**Two-armed robot for wiring work**

**Who needs it and why**
- Robotics clubs and teaching workshops want to study how two hands route and plug wires in appliance panels.
- They need a floor-standing robot with two arms, gripping hands and a camera head. They repair it themselves, with hand tools and plain machines.
- Volume: 5 a year.

**Work it must do**
- Reach wiring points 750 to 950 mm above the floor without changing the arms' pose. A 200 mm change of height takes 10 s at most.
- Reach 550 mm forward from the middle of its body.
- Bring both hands to one wire on the centreline.
- Carry 0.2 kg in each hand at full reach, for seconds at a time. Otherwise it works for hours with bent arms.
- Take wires and connectors up to 40 mm wide. Grip with at least 15 N and never more than 30 N.
- See the whole workpiece with depth, and see each hand's fingertips at every opening.

**Where it stands**
- Dry indoor workshop, on a level floor.
- 100 V mains; power supplies rated 650 W in all.
- Footprint within 950 x 750 mm, arms not counted.
- 35 kg at most, carried by two people.
- It stays standing when pushed sideways with 40 N at its highest point.

**Safety**
- A latching stop button that can lie on the work table, 1.5 m away. It stops all motion at once and cuts drive power within 2 s.
- Nothing comes down when power is lost.
- 100 mm of room for a hand under the body where it descends (ISO 13854).

**Service**
- Any joint's drive can be exchanged with hand tools.

---

**What the work asks of the joints**

Link masses are estimates: shoulder 1.39 kg, upper arm with elbow 0.95, forearm 0.31, hand 0.37. With an arm straight forward and 0.2 kg in the hand, the shoulder pitch joint holds (1.39 x 0.03 + 0.95 x 0.20 + 0.31 x 0.41 + 0.37 x 0.51 + 0.2 x 0.60) x 9.81 = 6.5 N m. The roll joint, nearer the hand, holds about 5.3 N m. The elbow holds about 2.4 N m with the forearm level. These figures, with the swing joint's below, size the arm.

**Height and standing**

1. *The body rises; the arms stay short.* Longer arms on a fixed body could cover the heights too. But 100 mm more upper arm adds (0.31 + 0.37 + 0.2) x 9.81 x 0.1 = 0.9 N m at the shoulder, which takes it to 7.4 N m, above the drive chosen below. So the chest stands on a column with 250 mm of stroke. With upper arms hanging and forearms raised 7°, the fingertips work from 726 to 976 mm.

2. *Two nested aluminium tubes on acetal pads.* Profile rails need machined faces, and extruded tubes 110 and 100 mm square scatter by 1.0 and 0.8 mm each way. Sixteen snap-in pads on two levels, 225 mm apart, stand on shims chosen for the measured gap. Eight also stand on wave washers, which follow the bore along the stroke.

3. *A self-locking screw lifts.* A belt would need a brake. A Tr12 x 3 screw at 600 rpm gives 30 mm/s. Weight is 115 N, pad friction at worst 8 x 2 x 44 x 0.2 = 141 N, and the arms' overhang adds about 28 N: 284 N of the rated 300. At 36% efficiency, 300 N needs 300 x 0.003 / (2π x 0.36) = 0.40 N m; the gearmotor gives 0.5. A fixed support carries the thrust, and the nut floats 0.8 mm so that it doesn't fight the pads.

4. *A wide, low base.* The 12 mm plate measures 836 x 656 mm. The line between a front and a rear foot passes 301 mm from the column's axis. At 27 kg that resists 27 x 9.81 x 0.30 = 79 N m; the push at the raised head's top, 1.49 m up, makes 60 N m, and at hands held overhead, 1.8 m up, 72 N m.

**Shoulders from one kind of servo**

5. *Bought bus servos throughout.* Each brings its gearbox, encoder and driver, so a club can swap one. Fourteen large ones stall at 10 N m and ten medium ones at 4 N m. I count a third of stall as lasting torque.

6. *Pitch: one servo and a 30:66 gear pair.* Direct drive gives 3.3 N m and fails. The gears give 10 x 2.2 x 0.97 / 3 = 7.1 N m. The shaft runs in two 25 x 37 x 7 bearings, so the servo carries no arm weight. Stall puts 10 / 0.015 = 667 N on the pinion's teeth; a needle bearing and pin take it.

7. *Swing and roll: two servos each, geared 1:1.* A 66-tooth wheel on the roll axis would be 68 mm across. Two 32-tooth gears are 34 mm each, and the pair gives 10 x 1.97 / 3 = 6.6 N m. Swing needs about 6.4 N m at worst, roll 5.3. Swing turns only 55°, so toothed sectors replace full gears. Pins in needle bearings keep tooth forces off both roll servos and the second swing servo. The first swing servo takes its sector's 10 / 0.0325 = 308 N at stall on horn and idler; whether its bearings stand that must be asked of the maker.

**Elbow to fingertips**

8. *Single servos from here outward.* Upper-arm twist and elbow have 3.3 N m each against about 2.4. Wrist pitch has 1.3 N m against about 0.8. Ball bearings at both twist joints take the bending. The forearm leaves a 72 mm elbow link at 65° and folds to 135°.

9. *Yokes hold the swing, elbow, wrist and neck-tilt servos on both sides.* They are bent sheet, 3 mm and 2 mm. Bends are never exact, so one ear is screwed home and a shim of 0.5 to 1.5 mm fills the gap at the other.

10. *Parallel jaws.* Pivoting jaws change angle with opening and squeeze a round wire out. Here a 24-tooth pinion drives two racks, and two carriages run on a 7 mm rail. Each finger travels 25 mm. For 20 N a finger the servo gives 2 x 20 x 0.012 = 0.48 N m, set by its current limit.

**Seeing past its own hands**

11. *Cameras on head and hands.* A head camera alone loses the wire behind the fingers. The head carries a stereo and a depth camera. Each hand has a barrel camera 48 mm from the tool point, looking between the jaws and square to their travel.

**Power, leads and stopping**

12. *Ten fused branches.* The 12 V, 600 W servo supply feeds a board in the chest; a 50 W supply feeds computer, hubs and stop circuit. No branch passes 9 A at stall, behind 10 A fuses, or 5 A for the neck. The controller keeps the sum under 40 A.

13. *Leads bend where joints turn.* A cable chain beside the screw takes the lift's stroke. Each arm's loom leaves at the back of the chest, hangs in a loop, and runs down the back of the arm. Free bights pass the twist and wrist joints.

14. *Stop in two steps.* The button sits in a box on a 2.5 m cord. It makes the computer brake and hold every axis, and two relays cut servo power 1 s later. Cutting at once would drop the arms in mid-motion.

**Making five a year**

No mould or die pays at this number.
- Column plates, chest floor and deck, arm blocks, twist and forearm housings, fingers: milled aluminium 6061.
- Column: extruded tube, sawn, milled and drilled.
- Base plate, flat arm and chest plates: laser-cut 6061. Yokes, hood, chain brackets: laser-cut and bent 5052, which takes the bends.
- Shafts, hubs, posts, spacers: turned.
- Gears: steel C45, hobbed, teeth hardened. Sectors start as laser-cut blanks.
- Covers, cradles, gripper bodies, head: printed PA12. In the shoulder caps, twist cradles, forearm shells and head frame, metal sleeves carry the clamping of the main servo screws, as nylon would creep.
- Racks, gripper pinions, slide pads: acetal, which runs dry.
- Bought: servos, bearings, rails, lead screw, supplies, computer, cameras, stop station.

**Assembly and service**

1. Address and centre every servo.
2. Build base and lift drive. Measure both tubes, shim the pads, lower the inner column, then the outer.
3. Fit supplies, hood, limit switches and stop holder.
4. Build the chest with pitch drives, board and covers.
5. Build each arm from the shoulder outward. Press bearings and hubs before their servos are there. Let bridge, roll stud and bearing cup find their needle bearings, then tighten them.
6. Fit hands, neck and head; tie leads; test the stop; calibrate.

The servos come out with hand tools, though some plates must first be prised off their dowels. The roll servos need the rear of the shoulder taken off first, and that alignment repeated. The lift motor stands inside the column, so the chest and the outer column must come off for it.

**Check against the brief**

- Heights 750 to 950 mm: met, 726 to 976.
- 200 mm in 10 s: 6.7 s at 30 mm/s; to be tested under load.
- Reach 550 mm: met, 42 + 48 + 553 = 643 mm to the fingertips at shoulder height, and 42 + √(601² - 230²) = 597 mm at the lowest wiring points, 750 mm up.
- Both hands on the centreline: met, 349 mm forward with forearms turned 33° inward and the hands' wide sides upright, so that they don't touch.
- 0.2 kg at full reach: 6.5 of 7.1 N m at pitch, and at worst 6.4 of 6.6 at swing, which is thin; to be tested. If only a fifth of stall proves lasting, pitch has 4.3 N m, swing 3.9, and the seconds at full reach rest on short overload, which isn't confirmed yet. The elbow's 2.4 N m would then also exceed its 2.0 in long level holds. So hours of work with bent arms aren't shown yet: servo temperature must be tested, and if a fifth is the limit, the elbow needs a gear pair or a larger servo.
- Opening 40 mm: met, 50. Grip 15 to 30 N: 20 N set, 25 N peak; to be tested.
- Views: to be tested. With the jaws 50 mm open, the hand camera needs a field of 2 x atan(32 / 48) = 67° to take in both fingertips, each 7 mm thick with its pad. The model specifies no camera's field yet, so those on hands and head must still be chosen for it. Beyond 35° of downward head tilt the controller must narrow the pan, to none at 65°, so that the stereo camera clears the chest.
- 100 V, 650 W: met, 600 + 50 = 650 W.
- Footprint: met, 836 x 656 mm of 950 x 750.
- Mass: about 27 kg estimated; to be weighed.
- 40 N push: 60 against 79 N m, or 82 - 16 = 66 forward with both arms out; with hands overhead 72 against 79 N m, or 79 - 5 = 74 with one hand overhead and the other arm out to the side; to be tested, and if the robot proves lighter than estimated, the feet must move outward.
- Stop button: distance and cut-off met, with 2.5 m of cord for 1.5 m and power off after 1 s of the 2 allowed. That all motion stops at once isn't shown: it depends on the computer, and each axis's braking time has to be worked out and tested. The arms come down after the cut-off, as below.
- Nothing comes down: **missed for the arms**. The lift locks itself, but the servos have no brakes. A resistor across the dead rail only damps the fall, to an estimated 0.7 m/s at the fingers. Arms are laid down before switching off, and nobody reaches under them. Before any robot goes to a club, every arm joint, both grippers and the neck's tilt need a spring-applied brake that holds its full load, with 0.2 kg in each hand, when the plug is pulled or a stop cuts the power. The arm drives and the lift must be sized again with the brakes' mass, as swing has only 0.2 N m to spare and the lift 16 N. The model doesn't have these brakes yet, and its arm drives and lift are still sized without them.
- Hand room: 101 mm between chest floor and column rim at the lower stop. With 1 mm to spare over a long chain of parts, it is to be measured on each robot, and the rim milled lower where it falls short.
- Drive exchange with hand tools: to be tested where plates sit on pressed dowels.
- The lift's 5% force margin is thin, so pad preload must be checked at assembly.

design.py (build123d, millimetres) builds the pieces and their assembly, and ends with product, the parts list, where each made piece names the folder of its shop programs. Its other words: bodies: what moves as one, the first standing still; joins: how the copies of a body hold; joints: a tree, each at 0 in the pose drawn; stops: copies that meet at the end of a range; couples: gears, screws, belts and cables; cables: drawn only; order: each copy with the way it comes from, and how far; show: about six seconds of the product at work; yearly: how many are made in a year; spec: the ratings, loads, sizes and flows of such a product; drives: what moves each axis; tools: tool points with their payload; tolerances: datums, sizes and fits that matter, by piece. Part 1 of 6:

FILE: design.py
"""Dual-arm wiring robot: a lifting column, a chest, two arms of eight axes with parallel grippers, and a camera head."""

import math
from collections import defaultdict
from contextlib import contextmanager
from types import SimpleNamespace as Sizes

from build123d import *


AXES = ("shoulder pitch", "shoulder swing", "shoulder roll", "upper arm twist", "elbow", "forearm twist", "wrist pitch", "wrist yaw")
POSE = {"right": (14, 15, 29, 30, 124, 41, -60, -2), "left": (14, 8, 27, 30, 110, 54, -41, 10)}
RANGES = ((-60, 150), (-10, 45), (-10, 110), (-90, 90), (0, 135), (-135, 135), (-90, 90), (-75, 75))
PAN, TILT, PAN_RANGE, TILT_RANGE = 3, 30, (-70, 70), (-20, 65)
LIFT_DOWN, LIFT_UP = 2, 248
JAW_OPEN, JAW_STROKE, GRIP = 2, 25, 20  # each finger: mm, and the newtons that the servo's current limit allows

# Fasteners
THREAD_PITCH = {2: 0.4, 2.5: 0.45, 3: 0.5, 4: 0.7, 5: 0.8, 6: 1, 8: 1.25}
CLEAR = {2: 2.2, 2.5: 2.7, 3: 3.4, 4: 4.5, 5: 5.5, 6: 6.6}
CAP_HEAD = {2: (3.8, 1.5), 2.5: (4.5, 2), 3: (5.5, 2.5), 4: (7, 3), 5: (8.5, 4), 6: (10, 5)}  # ISO 4762: head, key
SUNK_HEAD = 6.7  # ISO 10642 M3
INSERT_L, WASHERS = 4, {2.5: (2.7, 6, 0.5), 3: (3.2, 7, 0.5), 5: (5.3, 10, 1)}  # heat-set inserts; ISO 7089: bore, outside, thickness
LEAD_IN = 0.3
SEAT_PRESS, JOURNAL_PRESS, PLUG_PRESS = 0.02, 0.012, 0.08  # on the diameter: bearing seats, journals, plastic studs and plugs
JOURNAL_SLIDE = 0.02  # on the diameter, where a journal is pushed into its bearing by hand
PRINT_FIT, PRINT_LEAD_IN = 0.2, 1  # a side, between a printed socket and a servo
DOWEL_D, DOWEL_L, DOWEL_LEAD, SLEEVE_D = 2.5, 10, {2.5: 0.4, 8: 1.6}, 5  # ISO 8734 pins in the arm's plates; sleeves round the screws that pass through nylon

# Bus servos: the horn's axis is z, the tail points to -y
LARGE = Sizes(name="Large", width=33.5, nose=13.75, tail=44.75, depth=44, horn=26, horn_z=24.5, ring=22, screw=2.5, pilot=8, face_x=13.5, face_y=(10.5, -41.5),
              side_y=(-4, -36), side_z=10, end_x=10, socket_y=-20, seam=13, grams=165, stall=10, ratio=270)
MEDIUM = Sizes(name="Medium", width=28.5, nose=11.25, tail=35.25, depth=34, horn=20.5, horn_z=19, ring=16, screw=2, pilot=6, face_x=11, face_y=(8, -32),
               side_y=(-4, -28), side_z=6, end_x=8, socket_y=-21, seam=10, grams=82, stall=4, ratio=350)
CASE_SCREW, CASE_THREAD, HORN_T, HORN_THREAD, SERVO_SHAFT, PILOT_L = 2.5, 4.5, 5.5, 4.5, 8, 1.2
BUS_PLUG, PLUG_EAR = (9, 5.4, 13.6), (4, 3.6, 1.5)  # XT30 with two signal pins, and the two ears that it is pulled by: deep, thick, wide

# Bearings: bore, outside, width
PITCH_BEARING, TWIST_BEARING, SMALL_BEARING, NEEDLE_BEARING = (25, 37, 7), (30, 42, 7), (20, 27, 4), (8, 12, 8)
PIN_D, NEEDLE_SUNK = NEEDLE_BEARING[0], 0.2  # hardened pins in needle bearings keep the tooth forces off the servos' shafts
PIN_FLOAT = 0.5  # each way: a pin or its bearing finds its mate first, and is clamped there
DOWEL_HOLE, PIN_HOLE = DOWEL_D - SEAT_PRESS, PIN_D - SEAT_PRESS  # undersize reamers, for bought pins

# Base
FOOT_D, FOOT_H, FOOT_WEB, BASE_T, BASE_RIM, BASE_FRONT, BASE_KNEE = 30, 15, 4.2, 12, 18, (150, -200), -90
BASE_TOP = FOOT_H + BASE_T
FRONT_FOOT, REAR_FOOT = (400, -310), (225, 310)  # a push of a fifth of its weight on the raised head doesn't tip it
FEET = [(s * x, y) for s in (-1, 1) for x, y in (FRONT_FOOT, REAR_FOOT)]
ANCHOR_D, ANCHORS = 9, [(s * 150, y) for s in (-1, 1) for y in (-150, 35)]
HAND_HOLE, HAND_HOLE_X = (110, 32), 205  # two people carry it by these
HOOD_W, HOOD_FRONT, HOOD_BACK, HOOD_H, HOOD_T, HOOD_FOOT = 400, 64, 299, 96, 2, 20
HOOD_SCREWS = [(s * (HOOD_W / 2 + 13), y) for s in (-1, 1) for y in (HOOD_FRONT + 25, HOOD_BACK - 25)]
TRUNK_Z, HOOD_NOTCH, PORTS, PORTS_Z = 60, (30, 74), (64, 20), 20  # above the base plate
BUSH = Sizes(hole=20, bore=16, head=23, length=9)  # guards the cables where they enter the column
INLET_AT, INLET_CUT = (-140, 58), (27.5, 47.5)  # IEC 60320 C14
RESET_AT, GLAND_AT, PANEL_THREAD, PANEL_HOLE = (150, 235), (56, 100), 16, 16.2
STOP_Z, STOP_BOX, STOP_BOX_H, CORD_D, CORD_Z = 690, 68, 56, 6, 17  # the stop button's box lifts out of its holder and goes to the work table
HOLDER_WALL, HOLDER_PLAY, HOLDER_H, HOLDER_SCREWS = 4, 0.5, 20, [(s * 15, z) for s in (-1, 1) for z in (-50, -14)]
SUPPLY_PLATE_T, HEAD_ROOM, SUPPLY_PLATE_SCREWS = 2, 9, [(-150, 203), (-20, 203), (55, 76), (186, 120)]
UNITS = {  # on the supply plate: length, width, height; middle; its terminals face; tapped holes beneath; thread; how deep
    "Servo supply": Sizes(size=(225, 124, 41), at=(-78, 132, SUPPLY_PLATE_T), way=(1, 0, 0), holes=[(x, y) for x in (-75, 75) for y in (-25, 25)], screw=4, deep=4),
    "Computer supply": Sizes(size=(99, 82, 30), at=(126, 111, SUPPLY_PLATE_T), way=(-1, 0, 0), holes=[(x, y) for x in (-37, 37) for y in (-31, 31)], screw=3, deep=2),
    "Computer": Sizes(size=(103, 90, 35), at=(118, 250, SUPPLY_PLATE_T), way=(-1, 0, 0), holes=[(x, y) for x in (-40, 40) for y in (-30, 30)], screw=4, deep=4),
}
FLANGED = {  # on the base plate, by an ear at each end
    "Main fuse holder": Sizes(size=(40, 22, 24), at=(27, 231, 0), way=(1, 0, 0)),
    "Servo relay": Sizes(size=(40, 30, 40), at=(27, 275, 0), way=(1, 0, 0)),
    "Servo relay 2": Sizes(size=(40, 30, 40), at=(-37, 275, 0), way=(1, 0, 0)),
    "Brake resistor": Sizes(size=(30, 16, 16), at=(-97, 275, 0), way=(1, 0, 0)),
    "Safety relay": Sizes(size=(90, 35, 58), at=(133, 179, 0), way=(-1, 0, 0)),
    "Lift fuse holder": Sizes(size=(30, 20, 22), at=(-32, 231, 0), way=(1, 0, 0)),
    "Lift driver": Sizes(size=(60, 30, 20), at=(-102, 231, 0), way=(1, 0, 0)),
}
EAR, EAR_T = 10, 2
TERMINAL_L, TERMINAL_H, EARTH_AT, HOOD_EARTH_AT, EARTH_TAG_L, EARTH_TAG_T, LOCK_WASHER_T = 14, 14, (-158, 220), (-95, 60), 16, 0.8, 0.5
TIE_MOUNT, TIE_BUNDLE, TIE = (12.5, 3), 10, (2.5, 1)  # base and its height; what its tie holds; the strap
CLIP = Sizes(bore=10, width=10, t=1.2, screw=13, end=18)  # P-clip; its screw and its legs' end from the loom's axis
TIE_Z, TRUNK_BUNDLE = TIE_MOUNT[1] + TIE_BUNDLE / 2, 12

# Column
OUTER_W, OUTER_R, INNER_W, INNER_R, TUBE_WALL = 110, 12, 100, 10, 3
OUTER_SCATTER, INNER_SCATTER, WALL_SCATTER = 1, 0.8, 0.25  # each way, on the widths and walls of the extruded tubes; along a pad's track the outer one's bore varies by 0.3 at most
GAP_SCATTER = (OUTER_SCATTER + INNER_SCATTER) / 2 + WALL_SCATTER
OUTER_TOP, OUTER_LIP, OUTER_CUT_Y, OUTER_CUT_R, OUTER_HORN_R, INNER_TOP = 828, 760, -8, 20, 15, 856
SEAM_Y, SEAM = 24, (3, 0.6)  # a groove down each side of the outer column
PLUG_PLAY = 0.2  # of the plates inside the tubes, which are measured before the plates are milled
POST_D, POST_L, POST_SQUARE, POST_THREAD, POST_CHAMFER = 16, 120, 60, 15, 0.5
COLUMN_FOOT_T, FOOT_SCREW_PITCH, MOUNT_T, NUT_PLATE_T, COLUMN_HEAD_T, CABLE_HOLE = 20, 32, 8, 9.9, 12, 35
NUT_SCREW_PITCH, HEAD_SCREWS_Y, HEAD_SCREW_PITCH = 50, (4, 20), 30
TRUNK_SLOT, TRUNK_SLOT_Y = (36, 14), 33
# Acetal pads snap into the inner column, each over shims that fill the measured gap and centre the column. Of two that face each other, one also stands on a wave washer, which follows the bore with 16 to 44 N
PAD = Sizes(d=16, t=(OUTER_W - INNER_W) / 2 - TUBE_WALL, lead=1, hole=9.4, shank=9.3, barb=10, barb_l=1, bore=7, slit=2, travel=0.45)
PAD_PITCH, PAD_LEVELS, PAD_FILM, PAD_SEAT = 62, (20, 245), 0.02, 17
PAD_SPRING = Sizes(bore=10.2, d=16, t=0.2, height=0.8, free=1.23)  # 70 N/mm, so 30 N as fitted
PAD_SHIM = Sizes(bore=10, play=0.06, d=16, t=1.2)  # DIN 988; rings of 0.1, 0.2, 0.3, 0.5, 1 and 1.2 are stacked at assembly, 0 to 2.4 in tenths, until the wave washer stands at its fitted height
# Lift drive
MOTOR_D, MOTOR_L, MOTOR_PILOT, MOTOR_PILOT_L, MOTOR_RING, SHAFT_D, SHAFT_L, SHAFT_FLAT, SHAFT_FLAT_L = 42, 122.5, 25, 2.5, 32, 8, 22, 3, 16
COUPLING_D, COUPLING_L, COUPLING_HUB, COUPLING_UP, SET_SCREW_IN, SET_SCREW_L = 25, 32, 11.5, 12.5, 5, 8
SUPPORT = Sizes(pilot=28, pilot_l=14, square=35, corner=43, flange=9, ring=35, sink=4, collar=14, inner=27, nut=6.5)  # FK08
LEAD_D, LEAD_PITCH, JOURNAL_L, STUB, STOP_WASHER = 12, 3, 34, (6, 10, 2.5), (20, 2)  # the stub: diameter, length, flat
NUT_D, NUT_L, NUT_FLANGE, NUT_FLANGE_T, NUT_RING, NUT_FLOAT, SHOULDER = 22, 30, 42, 8, 32, 0.8, (5, 10)  # the nut floats on four shoulder screws
SHORT_POST_D, SHORT_POST_L, SHORT_POST_THREAD, BEARING_POSTS = 10, 53, 9, (72, 24)
MOUNT_Z = BASE_TOP + COLUMN_FOOT_T + POST_L
COUPLING_Z = MOUNT_Z + COUPLING_UP
SUPPORT_Z = MOUNT_Z + MOUNT_T + SHORT_POST_L + MOUNT_T
LEAD_Z = SUPPORT_Z + SUPPORT.flange + 1
LEAD_L = LIFT_DOWN + LIFT_UP + NUT_L
INNER_Z = LEAD_Z + LIFT_DOWN + NUT_FLANGE_T
LIMIT_X, LIMIT_GAP, LIMITS_Z = 16, 1, (INNER_Z, INNER_Z + LIFT_UP - LIFT_DOWN)  # a third of the sensing range is left on aluminium
LIMIT_IN = (OUTER_W - INNER_W) / 2 - LIMIT_GAP
SERVICE_HOLE, SERVICE_Z = 25, COUPLING_Z + COUPLING_L / 2  # for the set screws' key
# The trunk's chain stands in a bow beside the lead screw
CHAIN = Sizes(width=24, height=15, wall=1.5, radius=28, pitch=20, links=22, y=30)
BRACKET_T, BRACKET_R, BRACKET_FOOT, BRACKET_H, BRACKET_SCREW_X, BRACKET_SCREW_PITCH, CHAIN_SCREW_IN = 3, 4, 22, 55, 6, 13, 8
BRACKET_X, CHAIN_UP = CHAIN.radius - CHAIN.height / 2, BRACKET_H - CHAIN.pitch
CHAIN_LOW, CHAIN_HIGH = SUPPORT_Z + CHAIN_UP, INNER_Z + NUT_PLATE_T + CHAIN_UP  # its fixed and its moving end
CHAIN_BOW_Z = (CHAIN.links * CHAIN.pitch - math.pi * CHAIN.radius + CHAIN_LOW + CHAIN_HIGH) / 2

# Chest: z from the shoulder line
SHOULDER_Z, PITCH_Y = 982, -42
CHEST_W, CHEST_FRONT, CHEST_TOP, CHEST_BOTTOM, CHEST_R, CHEST_LOW_R, CHEST_EDGE, COVER_WALL = 174, -90, 45, -67, 28, 22, -65, 2.5
SIDE_X, SIDE_T, SIDE_FRONT, SIDE_BACK = 78, 5, -70, 50
SIDE_PEAK = [(SIDE_BACK, 45, 6), (0, 78, 6), (-35, 67, 12), (-62, 42, 3)]
CHEST_PLATE_T, FLOOR_FRONT, FLOOR_BACK, DECK_Z, DECK_FRONT, DECK_BACK, DECK_NOTCH = 6, -80, 40, 35, -66, 36, (38, -26)
FLOOR_Z = -LARGE.tail
COLUMN_HEAD_Z = SHOULDER_Z + FLOOR_Z - CHEST_PLATE_T - POST_L - COLUMN_HEAD_T
FLOOR_SCREWS_Y, DECK_SCREWS_Y, FLOOR_SLOT, FLOOR_SLOT_Y = (-52, -10, 28), (-56, -14, 28), (56, 16), -67
COVER_TAB, COVER_BOSS, REAR_SCREWS = (52, -60), (46, -74), [(43, -36), (43, -2)]
REAR_FRONT, REAR_BACK, REAR_TOP, REAR_POST, REAR_CLIP_Z = 36, 60, 14, 8, -23
# Shoulder pitch drive
MODULE, BACKLASH, PITCH_TEETH, PITCH_PINION_TEETH, HORN_TEETH, GEAR_W, MESH_EFFICIENCY = 1, 0.1, 66, 30, 32, 5.5, 0.97
PITCH_RATIO = PITCH_TEETH / PITCH_PINION_TEETH
HORN_GEAR_HUB, HORN_GEAR_L, GEAR_HUB_L, HORN_GEAR_PILOT = 27, 9, 3, 15
STUB_D, STUB_X, STUB_PILOT, STUB_RING, STUB_PIN_L = 26, 61, (12, 3), 18, 24
HOUSING_D, HOUSING_L, HOUSING_X, HOUSING_FLANGE, HOUSING_RING = 44, 30, 60, 58, 51
SHAFT_BORE, SHAFT_BORE_L, SHAFT_WAY, SHAFT_SHOULDER, SHAFT_FLANGE, SHAFT_FLANGE_T, GEAR_RING = 12, 27, 5.5, 28, 32, 6, 18.5
MAGNET, MAGNET_HOLDER, HOLDER_SPIGOT, BEARING_FLOAT = (6, 2.5), (9, 6), (6, 4), 0.1
GEAR_BACK_X = HOUSING_X - GEAR_HUB_L - GEAR_W
NIP_GAP, NIP_POSTS = 1.5, [(-12, -26), (-12, 26)]  # round the teeth; where the guard meets the chest's side
PINION_Y = PITCH_Y + MODULE * (PITCH_TEETH + PITCH_PINION_TEETH) / 2
PITCH_SERVO_X = GEAR_BACK_X - GEAR_HUB_L - LARGE.horn_z
NEEDLE_Z = HORN_GEAR_L + PILOT_L - NEEDLE_SUNK - NEEDLE_BEARING[2]  # in the plane of the horn gear's teeth
# Electronics in the chest
BOARD_W, BOARD_H, BOARD_T, BOARD_HOLES, BOARD_Y, BOARD_Z = 100, 68, 1.6, (72, 60), -59, -4
CARRIER_X, CARRIER_FRONT, CARRIER_WALL, CARRIER_FOOT_T, CARRIER_SCREW = 41, -54, 3, 4, (16, -45)
ENCODER_W, ENCODER_T, ENCODER_HOLES = 22, 1.6, 16
CHEST_HUB, CHEST_HUB_X, CHEST_HUB_Z, BUS_ADAPTER, BUS_ADAPTER_X = (80, 30, 16), 20, -27, (36, 26, 11), -44
USB_A, USB_A_GRIP, USB_PORTS = (12, 4.5, 12), (16, 8, 22), [CHEST_HUB_X + 18 * (k - 1.5) for k in range(4)]  # type A: wide, thick, long
BRANCH_PITCH, BRANCH_Y, POWER_AT, POWER_PITCH, BUS_AT = 9.6, 12.5, (0, -BOARD_H / 2), 7.2, (0, 30)  # plugs on the board

# Shoulder: x outward from the swing axis, z from the shoulder line
# One ear of a yoke is screwed home first; the error of its bends shows at the other (shim: 1 the horn's, -1 the idler's), where a shim of the set fills it
SWING_UP, SHIM_T, SHIM_SET = 4, 1, (0.3, 0.4, 0.5, 0.6, 0.8, 1, 1.2, 1.5)  # one leaf or two give 0.5 to 1.5 in tenths
LARGE_YOKE = Sizes(servo=LARGE, t=3, r=4, half=16, reach=27, up=0, shim=-1)
SWING_YOKE = Sizes(**vars(LARGE_YOKE) | {"up": SWING_UP, "shim": 1})  # its lower ear sets the gap over the roll helper
SMALL_YOKE = Sizes(servo=MEDIUM, t=2, r=2, half=12, reach=24, up=0, shim=-1)
SWING_WAIST = (2, 16)  # the web gives way to the swing servo's plug: deep, long
SWING_X, ROLL_X, ROLL_Z = 124, 52, -48
HELPER_X = ROLL_X - MODULE * HORN_TEETH
PLATE_T, PLATE_MARGIN = 2, 0.75
BLOCK_X, BLOCK_TOP, BLOCK_LOW, BLOCK_FLANGE_T, BLOCK_SCREWS = 35, -2.5, -28.5, 3, [(27, -7), (27, -24)]
BLOCK_DOWELS, BLOCK_REAR_SCREWS, BLOCK_REAR_DOWELS = [(32.5, -6), (32.5, -21)], [(27, -7), (27, -15.5)], [(32.5, -11)]
# A second swing servo hangs behind the shoulder; its toothed sector walks round one that is fixed in the yoke
SECTOR_TEETH, SECTOR_SPAN, SECTOR_HUB, SECTOR_TURN = 65, 13, 28, sum(RANGES[1]) / 2
SECTOR_Y, SECTOR_TOP, SECTOR_PIN_L = MODULE * SECTOR_TEETH, SWING_UP - LARGE.horn_z, 14
SECTOR_ROOM, SECTOR_ROOF, SWING_HELPER_Z = SECTOR_Y / 2 + MODULE + 1, SECTOR_TOP + 1, -2 * LARGE.horn_z
SHELF_Z, SHELF_W, SHELF_BACK_T, CUP_D, CUP_FLANGE_T, CUP_RING = (-16.5, -9.5), 28, 5, 16, 3, 22
BRIDGE_T, BRIDGE_BACK, BRIDGE_HALF, BRIDGE_SPACER_D, BRIDGE_PIN_L = 8, SECTOR_Y - LARGE.width / 2, 20, 7, 20
BRIDGE_FRONT, PLATE_TAB_X = BRIDGE_BACK - BRIDGE_T, LARGE.width / 2 + BLOCK_FLANGE_T + 3
BRIDGE_PIN_Y, BRIDGE_HOLE, STUD = LARGE.horn_z + NEEDLE_Z + 0.5, 3.8, Sizes(collar=14, collar_l=4.5, root=0.5, screw=5, thread=8)  # the stud carries the gear on the roll axis
CAP_X, CAP_TOP, CAP_BOTTOM, CAP_SKIRT, CAP_R, CAP_WALL, CAP_SLOT = (31, 73), 24, -30, 3, 24, 2, (12, 3, -13)
CAP_GROOVES_Y, CAP_GROOVE = (-18, -6, 6, 18), (2, 0.7)
GUARD_X, GUARD_Y, GUARD_RIB = (-26, 27), 39, 2.5
SPACER_D, SPACER_T, ROLL_PLATE_T, ROLL_EYE = 29, 5, 3, 16
# Upper arm: z from the roll axis; its own axis lies outward of that
ARM_OUT, ARM_W, ARM_BLOCK_Z, ARM_BLOCK_T, ARM_BLOCK_RIM = 20, 48, -54, 8, 7
ARM_FRONT, ARM_BACK = -LARGE.horn_z - SPACER_T, LARGE.horn_z + HORN_GEAR_L
ROLL_SCREW_X, ARM_SCREWS_Y, ROLL_WINDOWS = 11, (-11, 14), [(10, 10, 8, -28), (5, 9, 33, -20)]  # wide, high, x, z
ROLL_DOWEL_X, ARM_DOWELS_Y = 19.5, (-18, 19)
UPPER_ARM, LARGE_HUB_L, TWIST_T, TWIST_DEPTH, TWIST_SCREW_Y, RETAINER_T, RETAINER_SCREWS = 162, 24, 9, 58, 17.5, 3, (34, 48)
TWIST_Z = -UPPER_ARM + 1 + RETAINER_T  # underside of the twist housing
TWIST_SERVO_Z = -UPPER_ARM + LARGE_HUB_L + LARGE.horn_z
ARM_PLATE_HALF, ARM_PLATE_BACK, CRADLE_Z, CRADLE_TONGUE = 22, 42, (-140, -57), 22
TWIST_WINDOW, CRADLE_LIP = (18, 18), 1.2  # the twist servo is plugged through it; the lip keeps the lead off the plate's edge
# Elbow: z from the elbow's axis along the link; the forearm leaves it at the crank angle
ELBOW_LINK, ELBOW_CRANK, ELBOW_EYE = 72, 65, 18
ELBOW_SLOTS = [(-26, 12), (-45, 16)]
HUB_WALL, SMALL_HUB_L, SEAT_PLATE_T, CHEEK_Y, CHEEK_TOP = 2.5, 10.5, 9, (-15, 14), 15
TURN_Y, TURN_SERVO_Z = MEDIUM.side_y[0], MEDIUM.side_z  # from the lower screw ring's middle
TURN_FLOOR_Z = TURN_SERVO_Z - MEDIUM.depth / 2
TURN_Z = TURN_SERVO_Z - MEDIUM.horn_z - SMALL_HUB_L
# Forearm and wrist
FOREARM, FOREARM_W, FOREARM_D, FOREARM_BLOCK_T, FOREARM_SCREW_Y = 112, 44, 42, 6, 13
FOREARM_EYE, FOREARM_EYE_Z = 18, -52
SHELL_Z = (24, 62)  # above the wrist pitch axis
WRIST = SMALL_YOKE.reach + MEDIUM.tail
WRIST_COVER_W, WRIST_COVER_Z, WRIST_DISH, WRIST_PLUG_WAY = 42, (14, 34.5), 16, 24  # above the wrist yaw axis
# Hand: z from the wrist yaw axis; the fingers move along x
HAND_FLOOR, HAND_WALL, FINGERTIP = 5, 3, 134
HAND_SERVO_Z = -SMALL_YOKE.reach - HAND_FLOOR - MEDIUM.depth / 2
HAND_HORN_Z = HAND_SERVO_Z - MEDIUM.horn_z
PINION_TEETH, PINION_HUB, PINION_W = 24, 1, 6
BAR_Z, BAR_T, BAR_W, BAR_L = -75, 4, 18, 114
RAIL = Sizes(length=100, width=7, height=4.8, pitch=15, sink=2.3, top=8, gap=1.5, block=(22.5, 17), holes=(8, 12))  # size 7 miniature rail
RAIL_SCREWS_X, CARRIAGE_X = (-45, -30, 0, 30, 45), 14
BAR_SCREW_X = CARRIAGE_X + JAW_STROKE + RAIL.block[0] / 2 + CAP_HEAD[3][0] / 2  # the heads stop the carriages
BAR_SCREW_PITCH = 11
FINGER_Z = BAR_Z - BAR_T - RAIL.top
FINGER_L = FINGERTIP + FINGER_Z
FINGER_PAD, FINGER_T, FINGER_TIP_W, FINGER_BASE_T, FINGER_BASE_X = (1.5, 10, 18), 5.5, 10, 3, 22
RACK_X, RACK_BACK, RACK_H, RACK_SCREWS = (-34.5, 22), 18.9, 21, [(x, 16) for x in (5, 12, 19)]  # the body's wall backs it
WING = [(24, -30, 3), (26, -46, 6), (56, -57, 3), (77, -78, 2), (62, -93, 2), (40, -87, 10)]  # the hand's outer side, from the wrist: x, z, radius
FIN = [(-36, -87, 10), (-60, -78, 3), (-73, -51, 2), (-53, -33, 2), (-26, -40, 4), (-24, -30, 3)]  # the other side, back to the wrist
WING_HALF, WING_TIP_HALF, WING_TAPER_X, WING_WALL = 21.5, 13, 50, 2.2
WING_LUG, WING_SCREWS_AT = ((72, -73), 45, (8, 10)), [(-64, -54), (66, -79)]  # the lug (place, angle, size) and the screws take wire guides
FIN_RIBS_X, FIN_RIB_Z, FIN_RIB = (-36, -30, -24), (-80, -66), (2.5, 1)  # wide, high
PLUG_TROUGH = (42, 22, -17)  # room to work the gripper servo's plug: how far out, how wide, its floor
HAND_CAMERA, CAMERA_TILT, CAMERA_FROM = (8, 15), 35, 48  # it looks between the jaws, square to their travel; its lens from the tool point
CAMERA_HOLDER = Sizes(half=7, length=12, lip=1, window=6.5, inner=6, outer=8.2, screw=6)
RED_PLUG, RED_PLUG_AT = (7, 7, 18), (11, -MEDIUM.tail - HAND_WALL, -57)

# Neck, z from the shoulder line; head, from the tilt axis
NECK_Y, NECK_POSTS, NECK_POSTS_BACK, NECK_PLATE, NECK_NOSE, NECK_CORNER_Y = 12, (92, 18), 7, (104, 44), 12, -6  # the front corners are cut back for the stereo camera
NECK_Z = DECK_Z + CHEST_PLATE_T + SHORT_POST_L
SLAB_W, SLAB_T, SLAB_Y, SLAB_Z, SLAB_SCREWS = 110, 20, -20, 89, [(s * 38, y) for s in (-1, 1) for y in (-54, 26)]
TRAY_Z, TRAY_T, TRAY_W, TAB_W, TAB_T, RIB_X = 80, 4, 92, 58, 3, (17, 20)
HEAD_FRONT = SLAB_Y - SLAB_W / 2
DEPTH_CAMERA, DEPTH_CAMERA_Z, DEPTH_HOLES, DEPTH_PAD = (90, 25, 25), 58, 45, (24, 12, 0.6)
STEREO, STEREO_AT, STEREO_TILT, STEREO_HOLES, STEREO_BASELINE, SEAT_T = (175, 33, 30), (0, -40, 31), 20, 62, 120, 4
HEAD_HUB, USB_PLUG, USB_PLUG_Y, USB_TONGUE = (50, 30, 11), (32, 22, 8), -64, (8, 6, 3)
HEAD_HUB_Y, HEAD_HUB_HOLES = HEAD_FRONT + TAB_T + HEAD_HUB[1] / 2, [(s * 22, -HEAD_HUB[1] / 2, -HEAD_HUB[2] / 2) for s in (-1, 1)]
GUARD_OUT, GUARD_LOW, GUARD_SPAN, GUARD_LEGS, GUARD_SCREWS = -72, 26, (-8, 18), (-32, -48), [(-38, -2), (-38, 12)]

O, X, Y, Z = Vector(0, 0, 0), Vector(1, 0, 0), Vector(0, 1, 0), Vector(0, 0, 1)
UP, DOWN = (Align.CENTER, Align.CENTER, Align.MIN), (Align.CENTER, Align.CENTER, Align.MAX)
BOTH = (-1, 1)
SIDES = (X, Y, -X, -Y)


# ---------------------------------------------------------------- features

def outline(corners):
    """A face through corners (u, v) or (u, v, radius)."""
    face = Face(Wire.make_polygon([c[:2] for c in corners]))
    for u, v, *radius in corners:
        if radius and radius[0]:
            face = face.fillet_2d(radius[0], [min(face.vertices(), key=lambda p: math.hypot(p.X - u, p.Y - v))])
    return face if face.normal_at().Z > 0 else -face


def span(u0, u1, v0, v1, radius=0):
    return outline([(u0, v0, radius), (u1, v0, radius), (u1, v1, radius), (u0, v1, radius)])


def pull(face, axis, start, end, mode=Mode.ADD):
    """Extrudes a face drawn in (y, z), (x, z) or (x, y) along x, y or z."""
    plane, way = {"x": (Plane.YZ.offset(start), X), "y": (Plane.XZ.offset(-start), Y), "z": (Plane.XY.offset(start), Z)}[axis]
    extrude(plane * face, amount=abs(end - start), dir=way * math.copysign(1, end - start), mode=mode)


def block(x0, x1, y0, y1, z0, z1, mode=Mode.ADD):
    with Locations(((x0 + x1) / 2, (y0 + y1) / 2, (z0 + z1) / 2)):
        Box(abs(x1 - x0), abs(y1 - y0), abs(z1 - z0), mode=mode)


def on(points, way):
    return Locations(*(Plane(Vector(p), z_dir=way).location for p in points))


def drill(points, way, d, depth):
    """Holes from points on a face that looks along way."""
    with on(points, way):
        Cylinder(d / 2, depth, align=DOWN, mode=Mode.SUBTRACT)


def tap(points, way, d, depth):
    """Blind threads, with the core hole under them."""
    drill(points, way, d, depth)
    drill(points, way, d - THREAD_PITCH[d], depth + 2 * THREAD_PITCH[d])


def insert_holes(points, way, d, depth=INSERT_L + 2):
    drill(points, way, d + 1, depth)


def boss(points, way, d, height):
    with on(points, way):
        Cylinder(d / 2, height, align=UP)


def lead_in(face, z, way):
    """Flares the mouth of a printed socket that opens along way at z."""
    flare = offset(face, PRINT_LEAD_IN, kind=Kind.INTERSECTION, mode=Mode.PRIVATE).face()
    loft([Pos(Z * z) * flare, Pos(Z * (z - way * PRINT_LEAD_IN)) * face], mode=Mode.SUBTRACT)


def turn(profile, mode=Mode.ADD):
    """Revolves (radius, z) corners about z."""
    revolve(Plane.XZ * outline(profile), Axis.Z, mode=mode)


def ring(centre, way, d, count=8, start=0):
    """A screw circle about an axis along x, y or z."""
    u, v = (Y, Z) if way.X else (X, Z) if way.Y else (X, Y)
    return [Vector(centre) + (u * math.cos(a) + v * math.sin(a)) * d / 2 for a in (math.radians(start + 360 * k / count) for k in range(count))]


def grid(width, depth, z=0, x=0, y=0):
    return [Vector(x + s * width / 2, y + t * depth / 2, z) for s in BOTH for t in BOTH]


def lifted(points, by):
    return [Vector(p) + by for p in points]


def round_tube(way, width, pitch, z):
    """Two points on the side of a square that looks along way."""
    return [way * width / 2 + Z.cross(way) * s * pitch / 2 + Z * z for s in BOTH]


def bend(corners, t, r):
    """The section of a folded strip whose outside runs through corners, turning left."""
    points = [Vector(c) for c in corners]
    normals = [Z.cross(b - a).normalized() for a, b in zip(points, points[1:])]
    shifts = [normals[0], *(m + n for m, n in zip(normals, normals[1:])), normals[-1]]
    lefts = [None, *(m.cross(n).Z > 0 for m, n in zip(normals, normals[1:])), None]
    outer = [(p.X, p.Y, 0 if left is None else r + t if left else r) for p, left in zip(points, lefts)]
    inner = [((p + s * t).X, (p + s * t).Y, 0 if left is None else r if left else r + t) for p, s, left in zip(points, shifts, lefts)]
    return outline(outer + inner[::-1])


def gear_face(teeth):
    """Involute spur teeth of 20 degrees, one of them on +x."""
    pitch = MODULE * teeth / 2
    base, root, tip = pitch * math.cos(math.radians(20)), pitch - 1.25 * MODULE, pitch + MODULE
    involute = lambda r: math.tan(a := math.acos(min(base / r, 1))) - a
    half = lambda r: (math.pi * MODULE / 2 - BACKLASH) / (2 * pitch) + involute(pitch) - involute(r)
    at = lambda r, a: (r * math.cos(a), r * math.sin(a))
    low, edges = max(base, root), []
    for k in range(teeth):
        a, step = 2 * math.pi * k / teeth, 2 * math.pi / teeth
        for s in BOTH:
            edges.append(Edge.make_three_point_arc(*(at(r, a + s * half(r)) for r in (low, (low + tip) / 2, tip))))
            if root < base:
                edges.append(Edge.make_line(at(root, a + s * half(low)), at(low, a + s * half(low))))
        edges.append(Edge.make_three_point_arc(at(tip, a - half(tip)), at(tip, a), at(tip, a + half(tip))))
        edges.append(Edge.make_three_point_arc(at(root, a + half(low)), at(root, a + step / 2), at(root, a + step - half(low))))
    return Face(Wire(edges))


def cut_teeth(teeth, z0, z1):
    pull(Face(Wire.make_circle(MODULE * teeth / 2 + 3), [gear_face(teeth).outer_wire()]), "z", z0, z1, Mode.SUBTRACT)


def face_holes(servo, z, rows=(0, 1)):
    return [Vector(s * servo.face_x, servo.face_y[k], z) for k in rows for s in BOTH]


def side_holes(servo, x, rows=(0, 1)):
    return [Vector(x, servo.side_y[k], s * servo.side_z) for k in rows for s in BOTH]


def end_holes(servo):
    return [Vector(s * servo.end_x, -servo.tail, t * servo.side_z) for s in BOTH for t in BOTH]


def nose_holes(servo):
    return lifted(end_holes(servo), Y * (servo.tail + servo.nose))


def female(points, way, d, depth, pitch=None):
    return [{"male": False, "d": d, "pitch": pitch or THREAD_PITCH[d], "from": list(Vector(p)), "to": list(Vector(p) - way * depth)} for p in points]


# ---------------------------------------------------------------- bought parts

def make_screw(d, length):  # ISO 4762
    head, key = CAP_HEAD[d]
    with BuildPart() as screw:
        turn([(0, -length), (0.38 * d, -length), (d / 2, 0.12 * d - length), (d / 2, 0), (head / 2, 0), (head / 2, 0.9 * d), (head / 2 - 0.08 * d, d), (0, d)])
        with BuildSketch(Plane.XY.offset(d)):
            RegularPolygon(key / 2, 6, major_radius=False)
        extrude(amount=-0.55 * d, mode=Mode.SUBTRACT)
    return screw.part


def make_sunk_screw(d=3, length=10):  # ISO 10642
    with BuildPart() as screw:
        turn([(0, -length), (0.4 * d, -length), (d / 2, 0.1 * d - length), (d / 2, (d - SUNK_HEAD) / 2), (SUNK_HEAD / 2, 0), (0, 0)])
        with BuildSketch():
            RegularPolygon(1, 6, major_radius=False)
        extrude(amount=-1.3, mode=Mode.SUBTRACT)
    return screw.part


def make_set_screw():  # ISO 4026 M4
    with BuildPart() as screw:
        turn([(0, -SET_SCREW_L), (1.5, -SET_SCREW_L), (2, 0.5 - SET_SCREW_L), (2, 0), (0, 0)])
        with BuildSketch():
            RegularPolygon(1, 6, major_radius=False)
        extrude(amount=-2, mode=Mode.SUBTRACT)
    return screw.part


def make_shoulder_screw():  # M4, from the foot of its shoulder
    d, length = SHOULDER
    with BuildPart() as screw:
        turn([(0, -NUT_FLANGE_T), (1.5, -NUT_FLANGE_T), (2, 0.5 - NUT_FLANGE_T), (2, 0), (d / 2, 0), (d / 2, length), (4.5, length), (4.5, length + 3.6), (4.1, length + 4), (0, length + 4)])
        with BuildSketch(Plane.XY.offset(length + 4)):
            RegularPolygon(1.25, 6, major_radius=False)
        extrude(amount=-2, mode=Mode.SUBTRACT)
    return screw.part


def make_dowel(d, length):  # ISO 8734, m6, from the end that goes in first
    lead = DOWEL_LEAD[d]
    with BuildPart() as pin:
        with Locations(Z * lead):
            Cylinder(d / 2, length - lead, align=UP)
        fillet(pin.edges().sort_by(Axis.Z)[-1], 0.08 * d)
        Cone(d / 2 - lead * math.tan(math.radians(15)), d / 2, lead, align=UP)
    return pin.part


def make_sleeve(bore, outside, z0, z1):
    with BuildPart() as sleeve:
        turn([(bore / 2, z0), (outside / 2, z0), (outside / 2, z1), (bore / 2, z1)])
    return sleeve.part


def make_washer(d):  # ISO 7089
    bore, outside, t = WASHERS[d]
    return make_sleeve(bore, outside, 0, t)


def make_wave_washer():  # three waves, as the pad presses it down into its seat
    rise, turns = (PAD_SPRING.height - PAD_SPRING.t) / 2, [math.radians(10 * k) for k in range(36)]
    rim = lambda d: Edge.make_spline([(d / 2 * math.cos(a), d / 2 * math.sin(a), rise + rise * math.cos(3 * a)) for a in turns], periodic=True)
    with BuildPart() as washer:
        extrude(Face.make_surface_from_curves(rim(PAD_SPRING.bore), rim(PAD_SPRING.d)), amount=PAD_SPRING.t, dir=Z)
    return washer.part


def make_pad_shim():  # DIN 988
    return make_sleeve(PAD_SHIM.bore + PAD_SHIM.play, PAD_SHIM.d, 0, PAD_SHIM.t)


def make_bearing_ring(bearing, outer):
    bore, outside, width = bearing
    land, c = (outside - bore) * 0.14, 0.2
    r0, r1 = bore / 2, outside / 2
    with BuildPart() as race:
        if outer:
            turn([(r0 + land + 0.05, 0.4), (r1 - land, 0.4), (r1 - land, 0), (r1 - c, 0), (r1, c), (r1, width - c), (r1 - c, width), (r1 - land, width), (r1 - land, width - 0.4), (r0 + land + 0.05, width - 0.4)])
        else:
            turn([(r0, c), (r0 + c, 0), (r0 + land, 0), (r0 + land, width), (r0 + c, width), (r0, width - c)])
    return race.part


def make_needle_bearing():
    bore, outside, width = NEEDLE_BEARING
    r0, r1, c = bore / 2 + 0.02, outside / 2, LEAD_IN
    with BuildPart() as bearing:
        turn([(r0, c), (r0 + c, 0), (r1 - c, 0), (r1, c), (r1, width - c), (r1 - c, width), (r0 + c, width), (r0, width - c)])
    return bearing.part


def make_support_housing():  # its two angular contact bearings stay undrawn
    with BuildPart() as housing:
        Box(SUPPORT.square, SUPPORT.square, SUPPORT.flange, align=UP)
        Cylinder(SUPPORT.corner / 2, SUPPORT.flange, align=UP, mode=Mode.INTERSECT)
        boss([O], -Z, SUPPORT.pilot - 0.02, SUPPORT.pilot_l)
        drill([Z * SUPPORT.flange], Z, SUPPORT.collar + 0.04, SUPPORT.flange + SUPPORT.pilot_l)
        with Locations(*ring(Z * SUPPORT.flange, Z, SUPPORT.ring, 4, 45)):
            CounterBoreHole(CLEAR[3] / 2, 3.25, SUPPORT.sink)
    return housing.part


def make_lock_nut():
    with BuildPart() as nut:
        pull(square(SUPPORT.collar, 2), "z", 0, -SUPPORT.nut)
        drill([O], Z, SHAFT_D, SUPPORT.nut)
    return nut.part


SET_SCREWS = [(SHAFT_D, SHAFT_FLAT, SET_SCREW_IN), (STUB[0], STUB[2], COUPLING_L - SET_SCREW_IN)]  # bore, flat, z


def make_lift_coupling():  # two hubs and the disc that slides between them
    with BuildPart() as coupling:
        Cylinder(COUPLING_D / 2, COUPLING_L, align=UP)
        for z in (COUPLING_HUB, COUPLING_L - COUPLING_HUB - 0.5):
            pull(Face(Wire.make_circle(COUPLING_D), [Wire.make_circle(COUPLING_D / 2 - 1)]), "z", z, z + 0.5, Mode.SUBTRACT)
        drill([O], -Z, SHAFT_D, COUPLING_HUB)
        drill([Z * COUPLING_L], Z, STUB[0], COUPLING_HUB)
        drill([(COUPLING_D / 2, 0, z) for *_, z in SET_SCREWS], X, 4, COUPLING_D / 2)
    return coupling.part


def chain_screws(x, z):
    return [Vector(x, CHAIN.y + s * BRACKET_SCREW_PITCH / 2, z + BRACKET_H - CHAIN_SCREW_IN) for s in BOTH]


def make_cable_chain():  # its links are drawn as one
    def band(half):
        r0, r1 = CHAIN.radius - half, CHAIN.radius + half
        legs = [span(r0, r1, CHAIN_LOW, CHAIN_BOW_Z), span(-r1, -r0, CHAIN_HIGH, CHAIN_BOW_Z)]
        bow = Face(Wire.make_circle(r1), [Wire.make_circle(r0)]) & span(-r1, r1, 0, r1)
        return (Pos(0, CHAIN_BOW_Z) * bow.face() + legs).face()

    w, inside = CHAIN.width / 2, CHAIN.width / 2 - CHAIN.wall
    with BuildPart() as chain:
        pull(band(CHAIN.height / 2), "y", CHAIN.y - w, CHAIN.y + w)
        pull(band(CHAIN.height / 2 - CHAIN.wall), "y", CHAIN.y - inside, CHAIN.y + inside, Mode.SUBTRACT)
        for s, end in ((1, CHAIN_LOW), (-1, CHAIN_HIGH)):  # the end links are open over their screws
            block(s * CHAIN.radius, s * (CHAIN.radius + CHAIN.height), CHAIN.y - inside, CHAIN.y + inside, end, end + CHAIN.pitch, Mode.SUBTRACT)
        drill(chain_screws(-BRACKET_X, CHAIN_HIGH - CHAIN_UP), X, CLEAR[3], CHAIN.wall)
        block(0, CHAIN.radius, CHAIN.y - inside, CHAIN.y + inside, CHAIN_LOW, CHAIN_LOW + CHAIN.pitch + LIFT_DOWN, Mode.SUBTRACT)  # and so is the run above the fixed end
    return chain.part


def make_chain_end():  # the fixed end's plate, between the last link's sides
    inside = CHAIN.width / 2 - CHAIN.wall - 0.05
    with BuildPart() as end:
        block(BRACKET_X, BRACKET_X + CHAIN.wall, CHAIN.y - inside, CHAIN.y + inside, CHAIN_LOW, CHAIN_LOW + CHAIN.pitch)
        drill(chain_screws(BRACKET_X, SUPPORT_Z), -X, CLEAR[3], CHAIN.wall)
    return end.part


def make_nut(d, flats, height):
    with BuildPart() as nut:
        with BuildSketch():
            RegularPolygon(flats / 2, 6, major_radius=False)
            Circle(d / 2, mode=Mode.SUBTRACT)
        extrude(amount=height)
    return nut.part


def make_servo_case(servo, idler):  # its motor, gear train, encoder and driver stay undrawn
    w, h = servo.width / 2, servo.depth / 2
    with BuildPart() as case:
        block(-w, w, -servo.tail, servo.nose, -h, h)
        chamfer(case.edges().filter_by(Axis.Z), 2)
        for s in BOTH:  # the seams of the three-part case
            groove = Face(span(-w - 1, w + 1, -servo.tail - 1, servo.nose + 1).outer_wire(), [span(0.3 - w, w - 0.3, 0.3 - servo.tail, servo.nose - 0.3).outer_wire()])
            pull(groove, "z", s * servo.seam, s * (servo.seam + 0.5), Mode.SUBTRACT)
        for s in BOTH if idler else (1,):
            drill([Z * s * h], Z * s, servo.horn + 0.4, h - servo.horn_z + HORN_T + 0.05)
        drill([Z * h], Z, SERVO_SHAFT + 0.06, servo.depth if idler else h)
        for s in BOTH:
            drill(face_holes(servo, s * h), Z * s, CASE_SCREW, CASE_THREAD)
            drill(side_holes(servo, s * w), X * s, CASE_SCREW, CASE_THREAD)
            block(s * w, s * (w - BUS_PLUG[0]), servo.socket_y - BUS_PLUG[1] / 2, servo.socket_y + BUS_PLUG[1] / 2, -BUS_PLUG[2] / 2, BUS_PLUG[2] / 2, Mode.SUBTRACT)
        drill(end_holes(servo), -Y, CASE_SCREW, CASE_THREAD)
        if servo is LARGE:
            drill(nose_holes(servo), Y, CASE_SCREW, CASE_THREAD)
    return case.part


def case_threads(servo):
    faces = [t for s in BOTH for t in female(face_holes(servo, s * servo.depth / 2), Z * s, CASE_SCREW, CASE_THREAD)]
    sides = [t for s in BOTH for t in female(side_holes(servo, s * servo.width / 2), X * s, CASE_SCREW, CASE_THREAD)]
    return faces + sides + female(end_holes(servo), -Y, CASE_SCREW, CASE_THREAD) + female(nose_holes(servo), Y, CASE_SCREW, CASE_THREAD) * (servo is LARGE)


def make_servo_horn(servo, idler):
    with BuildPart() as horn:
        boss([Z * (-servo.horn_z if idler else 0.05)], Z, SERVO_SHAFT, servo.horn_z * (1 + idler) - 0.05)
        for s in BOTH if idler else (1,):
            face, r = s * servo.horn_z, servo.horn / 2
            turn([(0, face), (r - LEAD_IN, face), (r, face - s * LEAD_IN), (r, face - s * HORN_T), (0, face - s * HORN_T)])
            drill([Z * s * servo.horn_z], Z * s, servo.pilot, PILOT_L + 0.3)
            drill(ring(Z * s * servo.horn_z, Z, servo.ring), Z * s, servo.screw, HORN_THREAD)
    return horn.part


def horn_threads(servo, idler):
    return [t for s in (BOTH if idler else (1,)) for t in female(ring(Z * s * servo.horn_z, Z, servo.ring), Z * s, servo.screw, HORN_THREAD)]


def make_box(length, width, height, radius=0):
    with BuildPart() as box:
        pull(span(-length / 2, length / 2, -width / 2, width / 2, radius), "z", 0, height)
    return box.part


def make_bus_plug():
    (deep, thick, wide), (high, broad, t) = BUS_PLUG, PLUG_EAR
    ear = outline([(-broad / 2, 0), (broad / 2, 0), (broad / 2, deep + high, 1.7), (-broad / 2, deep + high, 1.7)])
    with BuildPart() as plug:
        Box(wide, thick + PLUG_PRESS / 2, deep, align=UP)
        for s in BOTH:
            pull(ear, "x", s * wide / 2, s * (wide / 2 - t))
    return plug.part


def make_case(size):  # a cased unit with its terminals on a step at +x
    length, width, height = size
    with BuildPart(mode=Mode.PRIVATE) as case:
        Box(length, width, height, align=UP)
        block(length / 2 - TERMINAL_L, length / 2, -width / 2, width / 2, TERMINAL_H / 2, height, Mode.SUBTRACT)
        block(length / 2 - TERMINAL_L, length / 2 - 2, 3 - width / 2, width / 2 - 3, 0, TERMINAL_H)
        with Locations((-TERMINAL_L / 2, 0, height)):
            with GridLocations(8, 1, int(length / 14), 1):
                Box(3, width * 0.6, 1, align=DOWN, mode=Mode.SUBTRACT)
    return case.part


def make_unit(unit):
    with BuildPart() as case:
        add(make_case(unit.size))
        drill(unit.holes, -Z, unit.screw, unit.deep + 1)
    return case.part


def make_computer():  # its Ethernet and two USB sockets look out through the hood
    unit = UNITS["Computer"]
    side, z = -unit.size[1] / 2, PORTS_Z - SUPPLY_PLATE_T
    with BuildPart() as computer:
        add(make_unit(unit))
        for x, width, height in ((-19, 12, 11), (1, 13, 5.5), (20, 13, 5.5)):
            block(x - width / 2, x + width / 2, side, side + 10, z - height / 2, z + height / 2, Mode.SUBTRACT)
    return computer.part


def ear_holes(unit):
    return [(s * (unit.size[0] + EAR) / 2, 0) for s in BOTH]

def make_flanged_unit(unit):
    with BuildPart() as case:
        add(make_case(unit.size))
        pull(span(-unit.size[0] / 2 - EAR, unit.size[0] / 2 + EAR, -EAR / 2, EAR / 2, 3), "z", 0, EAR_T)
        drill(ear_holes(unit), -Z, CLEAR[4], EAR_T)
    return case.part


def make_foot():  # its moulded-in washer is undrawn
    with BuildPart() as foot:
        turn([(2.65, 0), (2.65, -FOOT_WEB), (5.5, -FOOT_WEB), (5.5, -FOOT_H), (12.6, -FOOT_H), (FOOT_D / 2, 0)])
    return foot.part


def make_snap_bush():
    bore, shank, barb = BUSH.bore / 2, BUSH.hole / 2 - 0.05, BUSH.hole / 2 + 0.45
    with BuildPart() as bush:
        turn([(bore, -BUSH.length), (shank - 0.7, -BUSH.length), (barb, -TUBE_WALL - 0.6), (barb, -TUBE_WALL), (shank, -TUBE_WALL), (shank, 0), (BUSH.head / 2, 0), (BUSH.head / 2, 1.5, 0.5), (bore, 1.5, 1)])
        with Locations(-Z * 0.8):
            with PolarLocations(BUSH.hole / 2, 6):
                Box(6, 2.3, BUSH.length, align=DOWN, mode=Mode.SUBTRACT)
    return bush.part


def make_hole_plug():
    shank, barb = SERVICE_HOLE / 2 - 0.05, SERVICE_HOLE / 2 + 0.45
    with BuildPart() as plug:
        turn([(0, 0), (shank - 1.3, 0), (shank - 1.3, -9.5), (shank - 0.5, -9.5), (barb, -TUBE_WALL - 0.6), (barb, -TUBE_WALL), (shank, -TUBE_WALL), (shank, 0), (15, 0), (15, 1.2), (13, 1.5), (0, 1.5)])
        with Locations(-Z * 0.8):
            with PolarLocations(SERVICE_HOLE / 2, 6):
                Box(6, 2.3, 9, align=DOWN, mode=Mode.SUBTRACT)
    return plug.part


def make_tie_mount():  # with its tie; the leads run along y
    (side, height), (width, t) = TIE_MOUNT, TIE
    with BuildPart() as mount:
        pull(span(-side / 2, side / 2, -side / 2, side / 2, 1.5), "z", 0, height - t / 2)
        boss([(0, -width / 2, TIE_Z)], Y, TIE_BUNDLE + 2 * t, width)
        drill([(0, width / 2, TIE_Z)], Y, TIE_BUNDLE, width)
    return mount.part


def make_loom_clip():  # its screw is at the origin; the loom runs along y, at -x
    r = CLIP.bore / 2 + CLIP.t
    with BuildPart() as clip:
        w, end = CLIP.width / 2, CLIP.end - CLIP.screw
        pull(outline([(-CLIP.screw, -w), (end, -w, 4), (end, w, 4), (-CLIP.screw, w)]), "z", 0, 2 * CLIP.t)
        boss([(-CLIP.screw, -w, r)], Y, 2 * r, CLIP.width)
        drill([(-CLIP.screw, w, r)], Y, CLIP.bore, CLIP.width)
        drill([O], -Z, CLEAR[3], 2 * CLIP.t)
    return clip.part


def make_trunk_tie():  # round a column post at the origin and the trunk at +y
    apart = (POST_D + TRUNK_BUNDLE) / 2
    with BuildPart() as tie:
        with BuildSketch():
            for grow, mode in ((TIE[1], Mode.ADD), (0, Mode.SUBTRACT)):
                post, trunk = POST_D / 2 + grow, TRUNK_BUNDLE / 2 + grow
                lean = Vector(1, 0).rotate(Axis.Z, math.degrees(math.asin((post - trunk) / apart)))
                Circle(post, mode=mode)
                with Locations((0, apart)):
                    Circle(trunk, mode=mode)
                add(outline([(lean.X * post, lean.Y * post), (lean.X * trunk, apart + lean.Y * trunk), (-lean.X * trunk, apart + lean.Y * trunk), (-lean.X * post, lean.Y * post)]), mode=mode)
        extrude(amount=TIE[0] / 2, both=True)
        block(-2.5, 2.5, apart + TRUNK_BUNDLE / 2 + 0.2, apart + TRUNK_BUNDLE / 2 + 3.8, -2.35, 2.35)
    return tie.part


def make_earth_tag():
    with BuildPart() as tag:
        Cylinder(4.5, EARTH_TAG_T, align=UP)
        block(-EARTH_TAG_L, 0, -2, 2, 0, EARTH_TAG_T)
        block(-EARTH_TAG_L, -EARTH_TAG_L / 2, -2, 2, 0, 4)
        drill([O], -Z, 4.3, EARTH_TAG_T)
    return tag.part


def make_lift_motor():  # gearbox, motor and encoder
    r, pilot = MOTOR_D / 2, MOTOR_PILOT / 2
    with BuildPart() as motor:
        turn([(0, -MOTOR_L), (r - 4, -MOTOR_L), (r - 4, 14 - MOTOR_L), (r - 0.1, 14 - MOTOR_L), (r - 0.1, -41.5), (r, -41.5), (r, 0), (pilot, 0), (pilot, MOTOR_PILOT_L), (0, MOTOR_PILOT_L)])
        drill([Z * MOTOR_PILOT_L], Z, SHAFT_D + 0.04, MOTOR_PILOT_L + 10)
        drill(ring(O, Z, MOTOR_RING, 4, 45), Z, 4, 8)
    return motor.part


def make_motor_shaft():
    with BuildPart() as shaft:
        boss([-Z * 9.95], Z, SHAFT_D - 0.02, SHAFT_L + 9.95)
        block(SHAFT_FLAT, SHAFT_D, -SHAFT_D, SHAFT_D, SHAFT_L - SHAFT_FLAT_L, SHAFT_L, Mode.SUBTRACT)
    return shaft.part


def make_lead_screw():  # Tr12 x 3, its thread undrawn
    r, journal, (d, length, flat) = LEAD_D / 2, SHAFT_D / 2, STUB
    end = -JOURNAL_L - length
    with BuildPart() as screw:
        turn([(0, end), (d / 2 - 0.01, end), (d / 2 - 0.01, -JOURNAL_L), (journal, -JOURNAL_L), (journal, 0), (r, 0), (r, LEAD_L), (0, LEAD_L)])
        block(flat, d, -d, d, end, -JOURNAL_L - 1, Mode.SUBTRACT)
        drill([Z * LEAD_L], Z, 5, 12)
    return screw.part


def make_lead_nut():
    with BuildPart() as nut:
        r, body = LEAD_D / 2 + 0.04, NUT_D / 2 - 0.03
        turn([(r, 0), (NUT_FLANGE / 2, 0), (NUT_FLANGE / 2, NUT_FLANGE_T), (body, NUT_FLANGE_T), (body, NUT_L), (r, NUT_L)])
        drill(ring(O, Z, NUT_RING, 4, 45), -Z, 4, NUT_FLANGE_T)
    return nut.part


def make_limit_switch():  # M8 barrel with its lock nut
    with BuildPart() as switch:
        boss([-Z * LIMIT_IN], Z, 8, 30)
        with BuildSketch():
            RegularPolygon(6.5, 6, major_radius=False)
        extrude(amount=4)
    return switch.part


def make_encoder():
    with BuildPart() as encoder:
        Box(ENCODER_W, ENCODER_W, ENCODER_T, align=UP)
        block(-2.5, 2.5, -3, 3, 0, ENCODER_T + 1.5)
        block(-4, 4, 7, ENCODER_W / 2, 0, ENCODER_T + 3)
        drill([(s * ENCODER_HOLES / 2, 0, ENCODER_T) for s in BOTH], Z, CLEAR[2.5], ENCODER_T)
    return encoder.part


def make_magnet():
    with BuildPart() as magnet:
        Cylinder(MAGNET[0] / 2, MAGNET[1], align=UP)
    return magnet.part


def rail_section(play):
    w, waist, h = RAIL.width / 2 + play, RAIL.width / 2 - 0.6 + play, RAIL.height
    half = [(w, -play), (w, 0.45 * h), (waist, 0.58 * h), (waist, 0.68 * h), (w, 0.8 * h), (w, h + play)]
    return outline(half + [(-u, v) for u, v in half[::-1]])


def make_rail():
    with BuildPart() as rail:
        pull(rail_section(0), "x", -RAIL.length / 2, RAIL.length / 2)
        with Locations(Z * RAIL.height):
            with GridLocations(RAIL.pitch, 1, 7, 1):
                CounterBoreHole(1.2, 2.1, RAIL.sink)
    return rail.part


def make_carriage():
    length, width = RAIL.block
    with BuildPart() as carriage:
        block(-6.75, 6.75, -width / 2, width / 2, RAIL.gap, RAIL.top)
        block(-length / 2, length / 2, 0.25 - width / 2, width / 2 - 0.25, RAIL.gap, RAIL.top - 0.3)
        pull(rail_section(0.04), "x", -length, length, Mode.SUBTRACT)
        drill(grid(*RAIL.holes, RAIL.top), Z, 2, 2.5)
    return carriage.part


def make_hand_camera():
    d, length = HAND_CAMERA
    with BuildPart() as camera:
        turn([(0, 1 - length), (d / 2 - 1.5, 1 - length), (d / 2 - 1, -length), (d / 2, -length), (d / 2, -0.5), (d / 2 - 0.5, 0), (0, 0)])
    return camera.part


def make_stereo_camera():  # looks along -y from its back
    width, depth, height = STEREO
    with BuildPart() as camera:
        pull(span(-width / 2, width / 2, -height / 2, height / 2, 6), "y", 0, -depth)
        fillet(camera.faces().sort_by(Axis.Y)[0].edges(), 2)
        drill([(s * STEREO_BASELINE / 2, -depth, 0) for s in BOTH], -Y, 18, 2)
        drill([(s * STEREO_HOLES / 2, 0, 0) for s in BOTH], Y, 3, 5)
    return camera.part


def make_depth_camera():
    (width, depth, height), (long, wide, high) = DEPTH_CAMERA, DEPTH_PAD
    with BuildPart() as camera:
        pull(span(-width / 2, width / 2, -height / 2, height / 2, 8), "y", 0, 10 - depth)
        drill([(s * DEPTH_HOLES / 2, 0, 0) for s in BOTH], Y, 3, 4)
        for s in BOTH:
            pull(Pos(s * DEPTH_HOLES / 2, -8) * span(-long / 2, long / 2, -wide / 2, wide / 2, 1.5), "z", height / 2 - 1, height / 2 + high)
            drill([(s * DEPTH_HOLES / 2, -8, height / 2 + high)], Z, 3, 2)
    return camera.part


def make_depth_camera_front():
    width, depth, height = DEPTH_CAMERA
    with BuildPart() as front:
        pull(span(-width / 2, width / 2, -height / 2, height / 2, 8), "y", 10 - depth, -depth)
        chamfer(front.faces().sort_by(Axis.Y)[0].edges(), 1)
        drill([(x, -depth, 0) for x in (-32, -17, 12, 33)], -Y, 8, 0.6)
    return front.part


def make_head_hub():
    width, depth, height = HEAD_HUB
    long, wide, high = USB_TONGUE
    y = USB_PLUG_Y - HEAD_HUB_Y
    with BuildPart() as hub:
        pull(span(-width / 2, width / 2, -depth / 2, depth / 2, 1), "z", 0, -height)
        for s in BOTH:
            block(s * width / 2, s * (width / 2 - long), y - wide / 2, y + wide / 2, (high - height) / 2, (-high - height) / 2, Mode.SUBTRACT)
        drill(HEAD_HUB_HOLES, -Y, 2.5, 4)
    return hub.part


def make_chest_hub():
    (width, height, t), (wide, thick, long) = CHEST_HUB, USB_A
    with BuildPart() as hub:
        pull(span(-width / 2, width / 2, -height / 2, height / 2, 2), "z", 0, t)
        with Locations(*((x - CHEST_HUB_X, height / 2, t / 2) for x in USB_PORTS)):
            Box(wide, 2 * long, thick, mode=Mode.SUBTRACT)
    return hub.part


def make_straight_plug():
    (wide, thick, long), (width, t, length) = USB_A, USB_A_GRIP
    with BuildPart() as plug:
        pull(span(-width / 2, width / 2, -t / 2, t / 2, 2), "z", 0, length)
        Box(wide, thick + PLUG_PRESS / 2, long, align=DOWN)
    return plug.part


def add_gland(at, way):
    """The hexagon and dome nut of a cord's gland."""
    with BuildSketch(Plane(at, z_dir=way)) as hexagon:
        RegularPolygon(10, 6, major_radius=False)
    extrude(hexagon.sketch, amount=14)
    with on([at + way * 14], way):
        Cone(9.5, 6, 8, align=UP)


def make_cord_gland():
    with BuildPart() as gland:
        boss([O], -Z, PANEL_THREAD, 8)
        add_gland(O, Z)
        Cylinder(CORD_D / 2, 50, mode=Mode.SUBTRACT)
    return gland.part


def make_reset_button():  # its button is drawn with its body
    r = PANEL_THREAD / 2
    with BuildPart() as button:
        turn([(0, -26), (r - 1, -26), (r - 1, -15), (r, -15), (r, 0), (r + 1, 0), (r + 1, 1.2), (r, 2), (6.2, 2), (6.2, 1), (6, 1), (6, 2.3), (0, 2.3)])
    return button.part
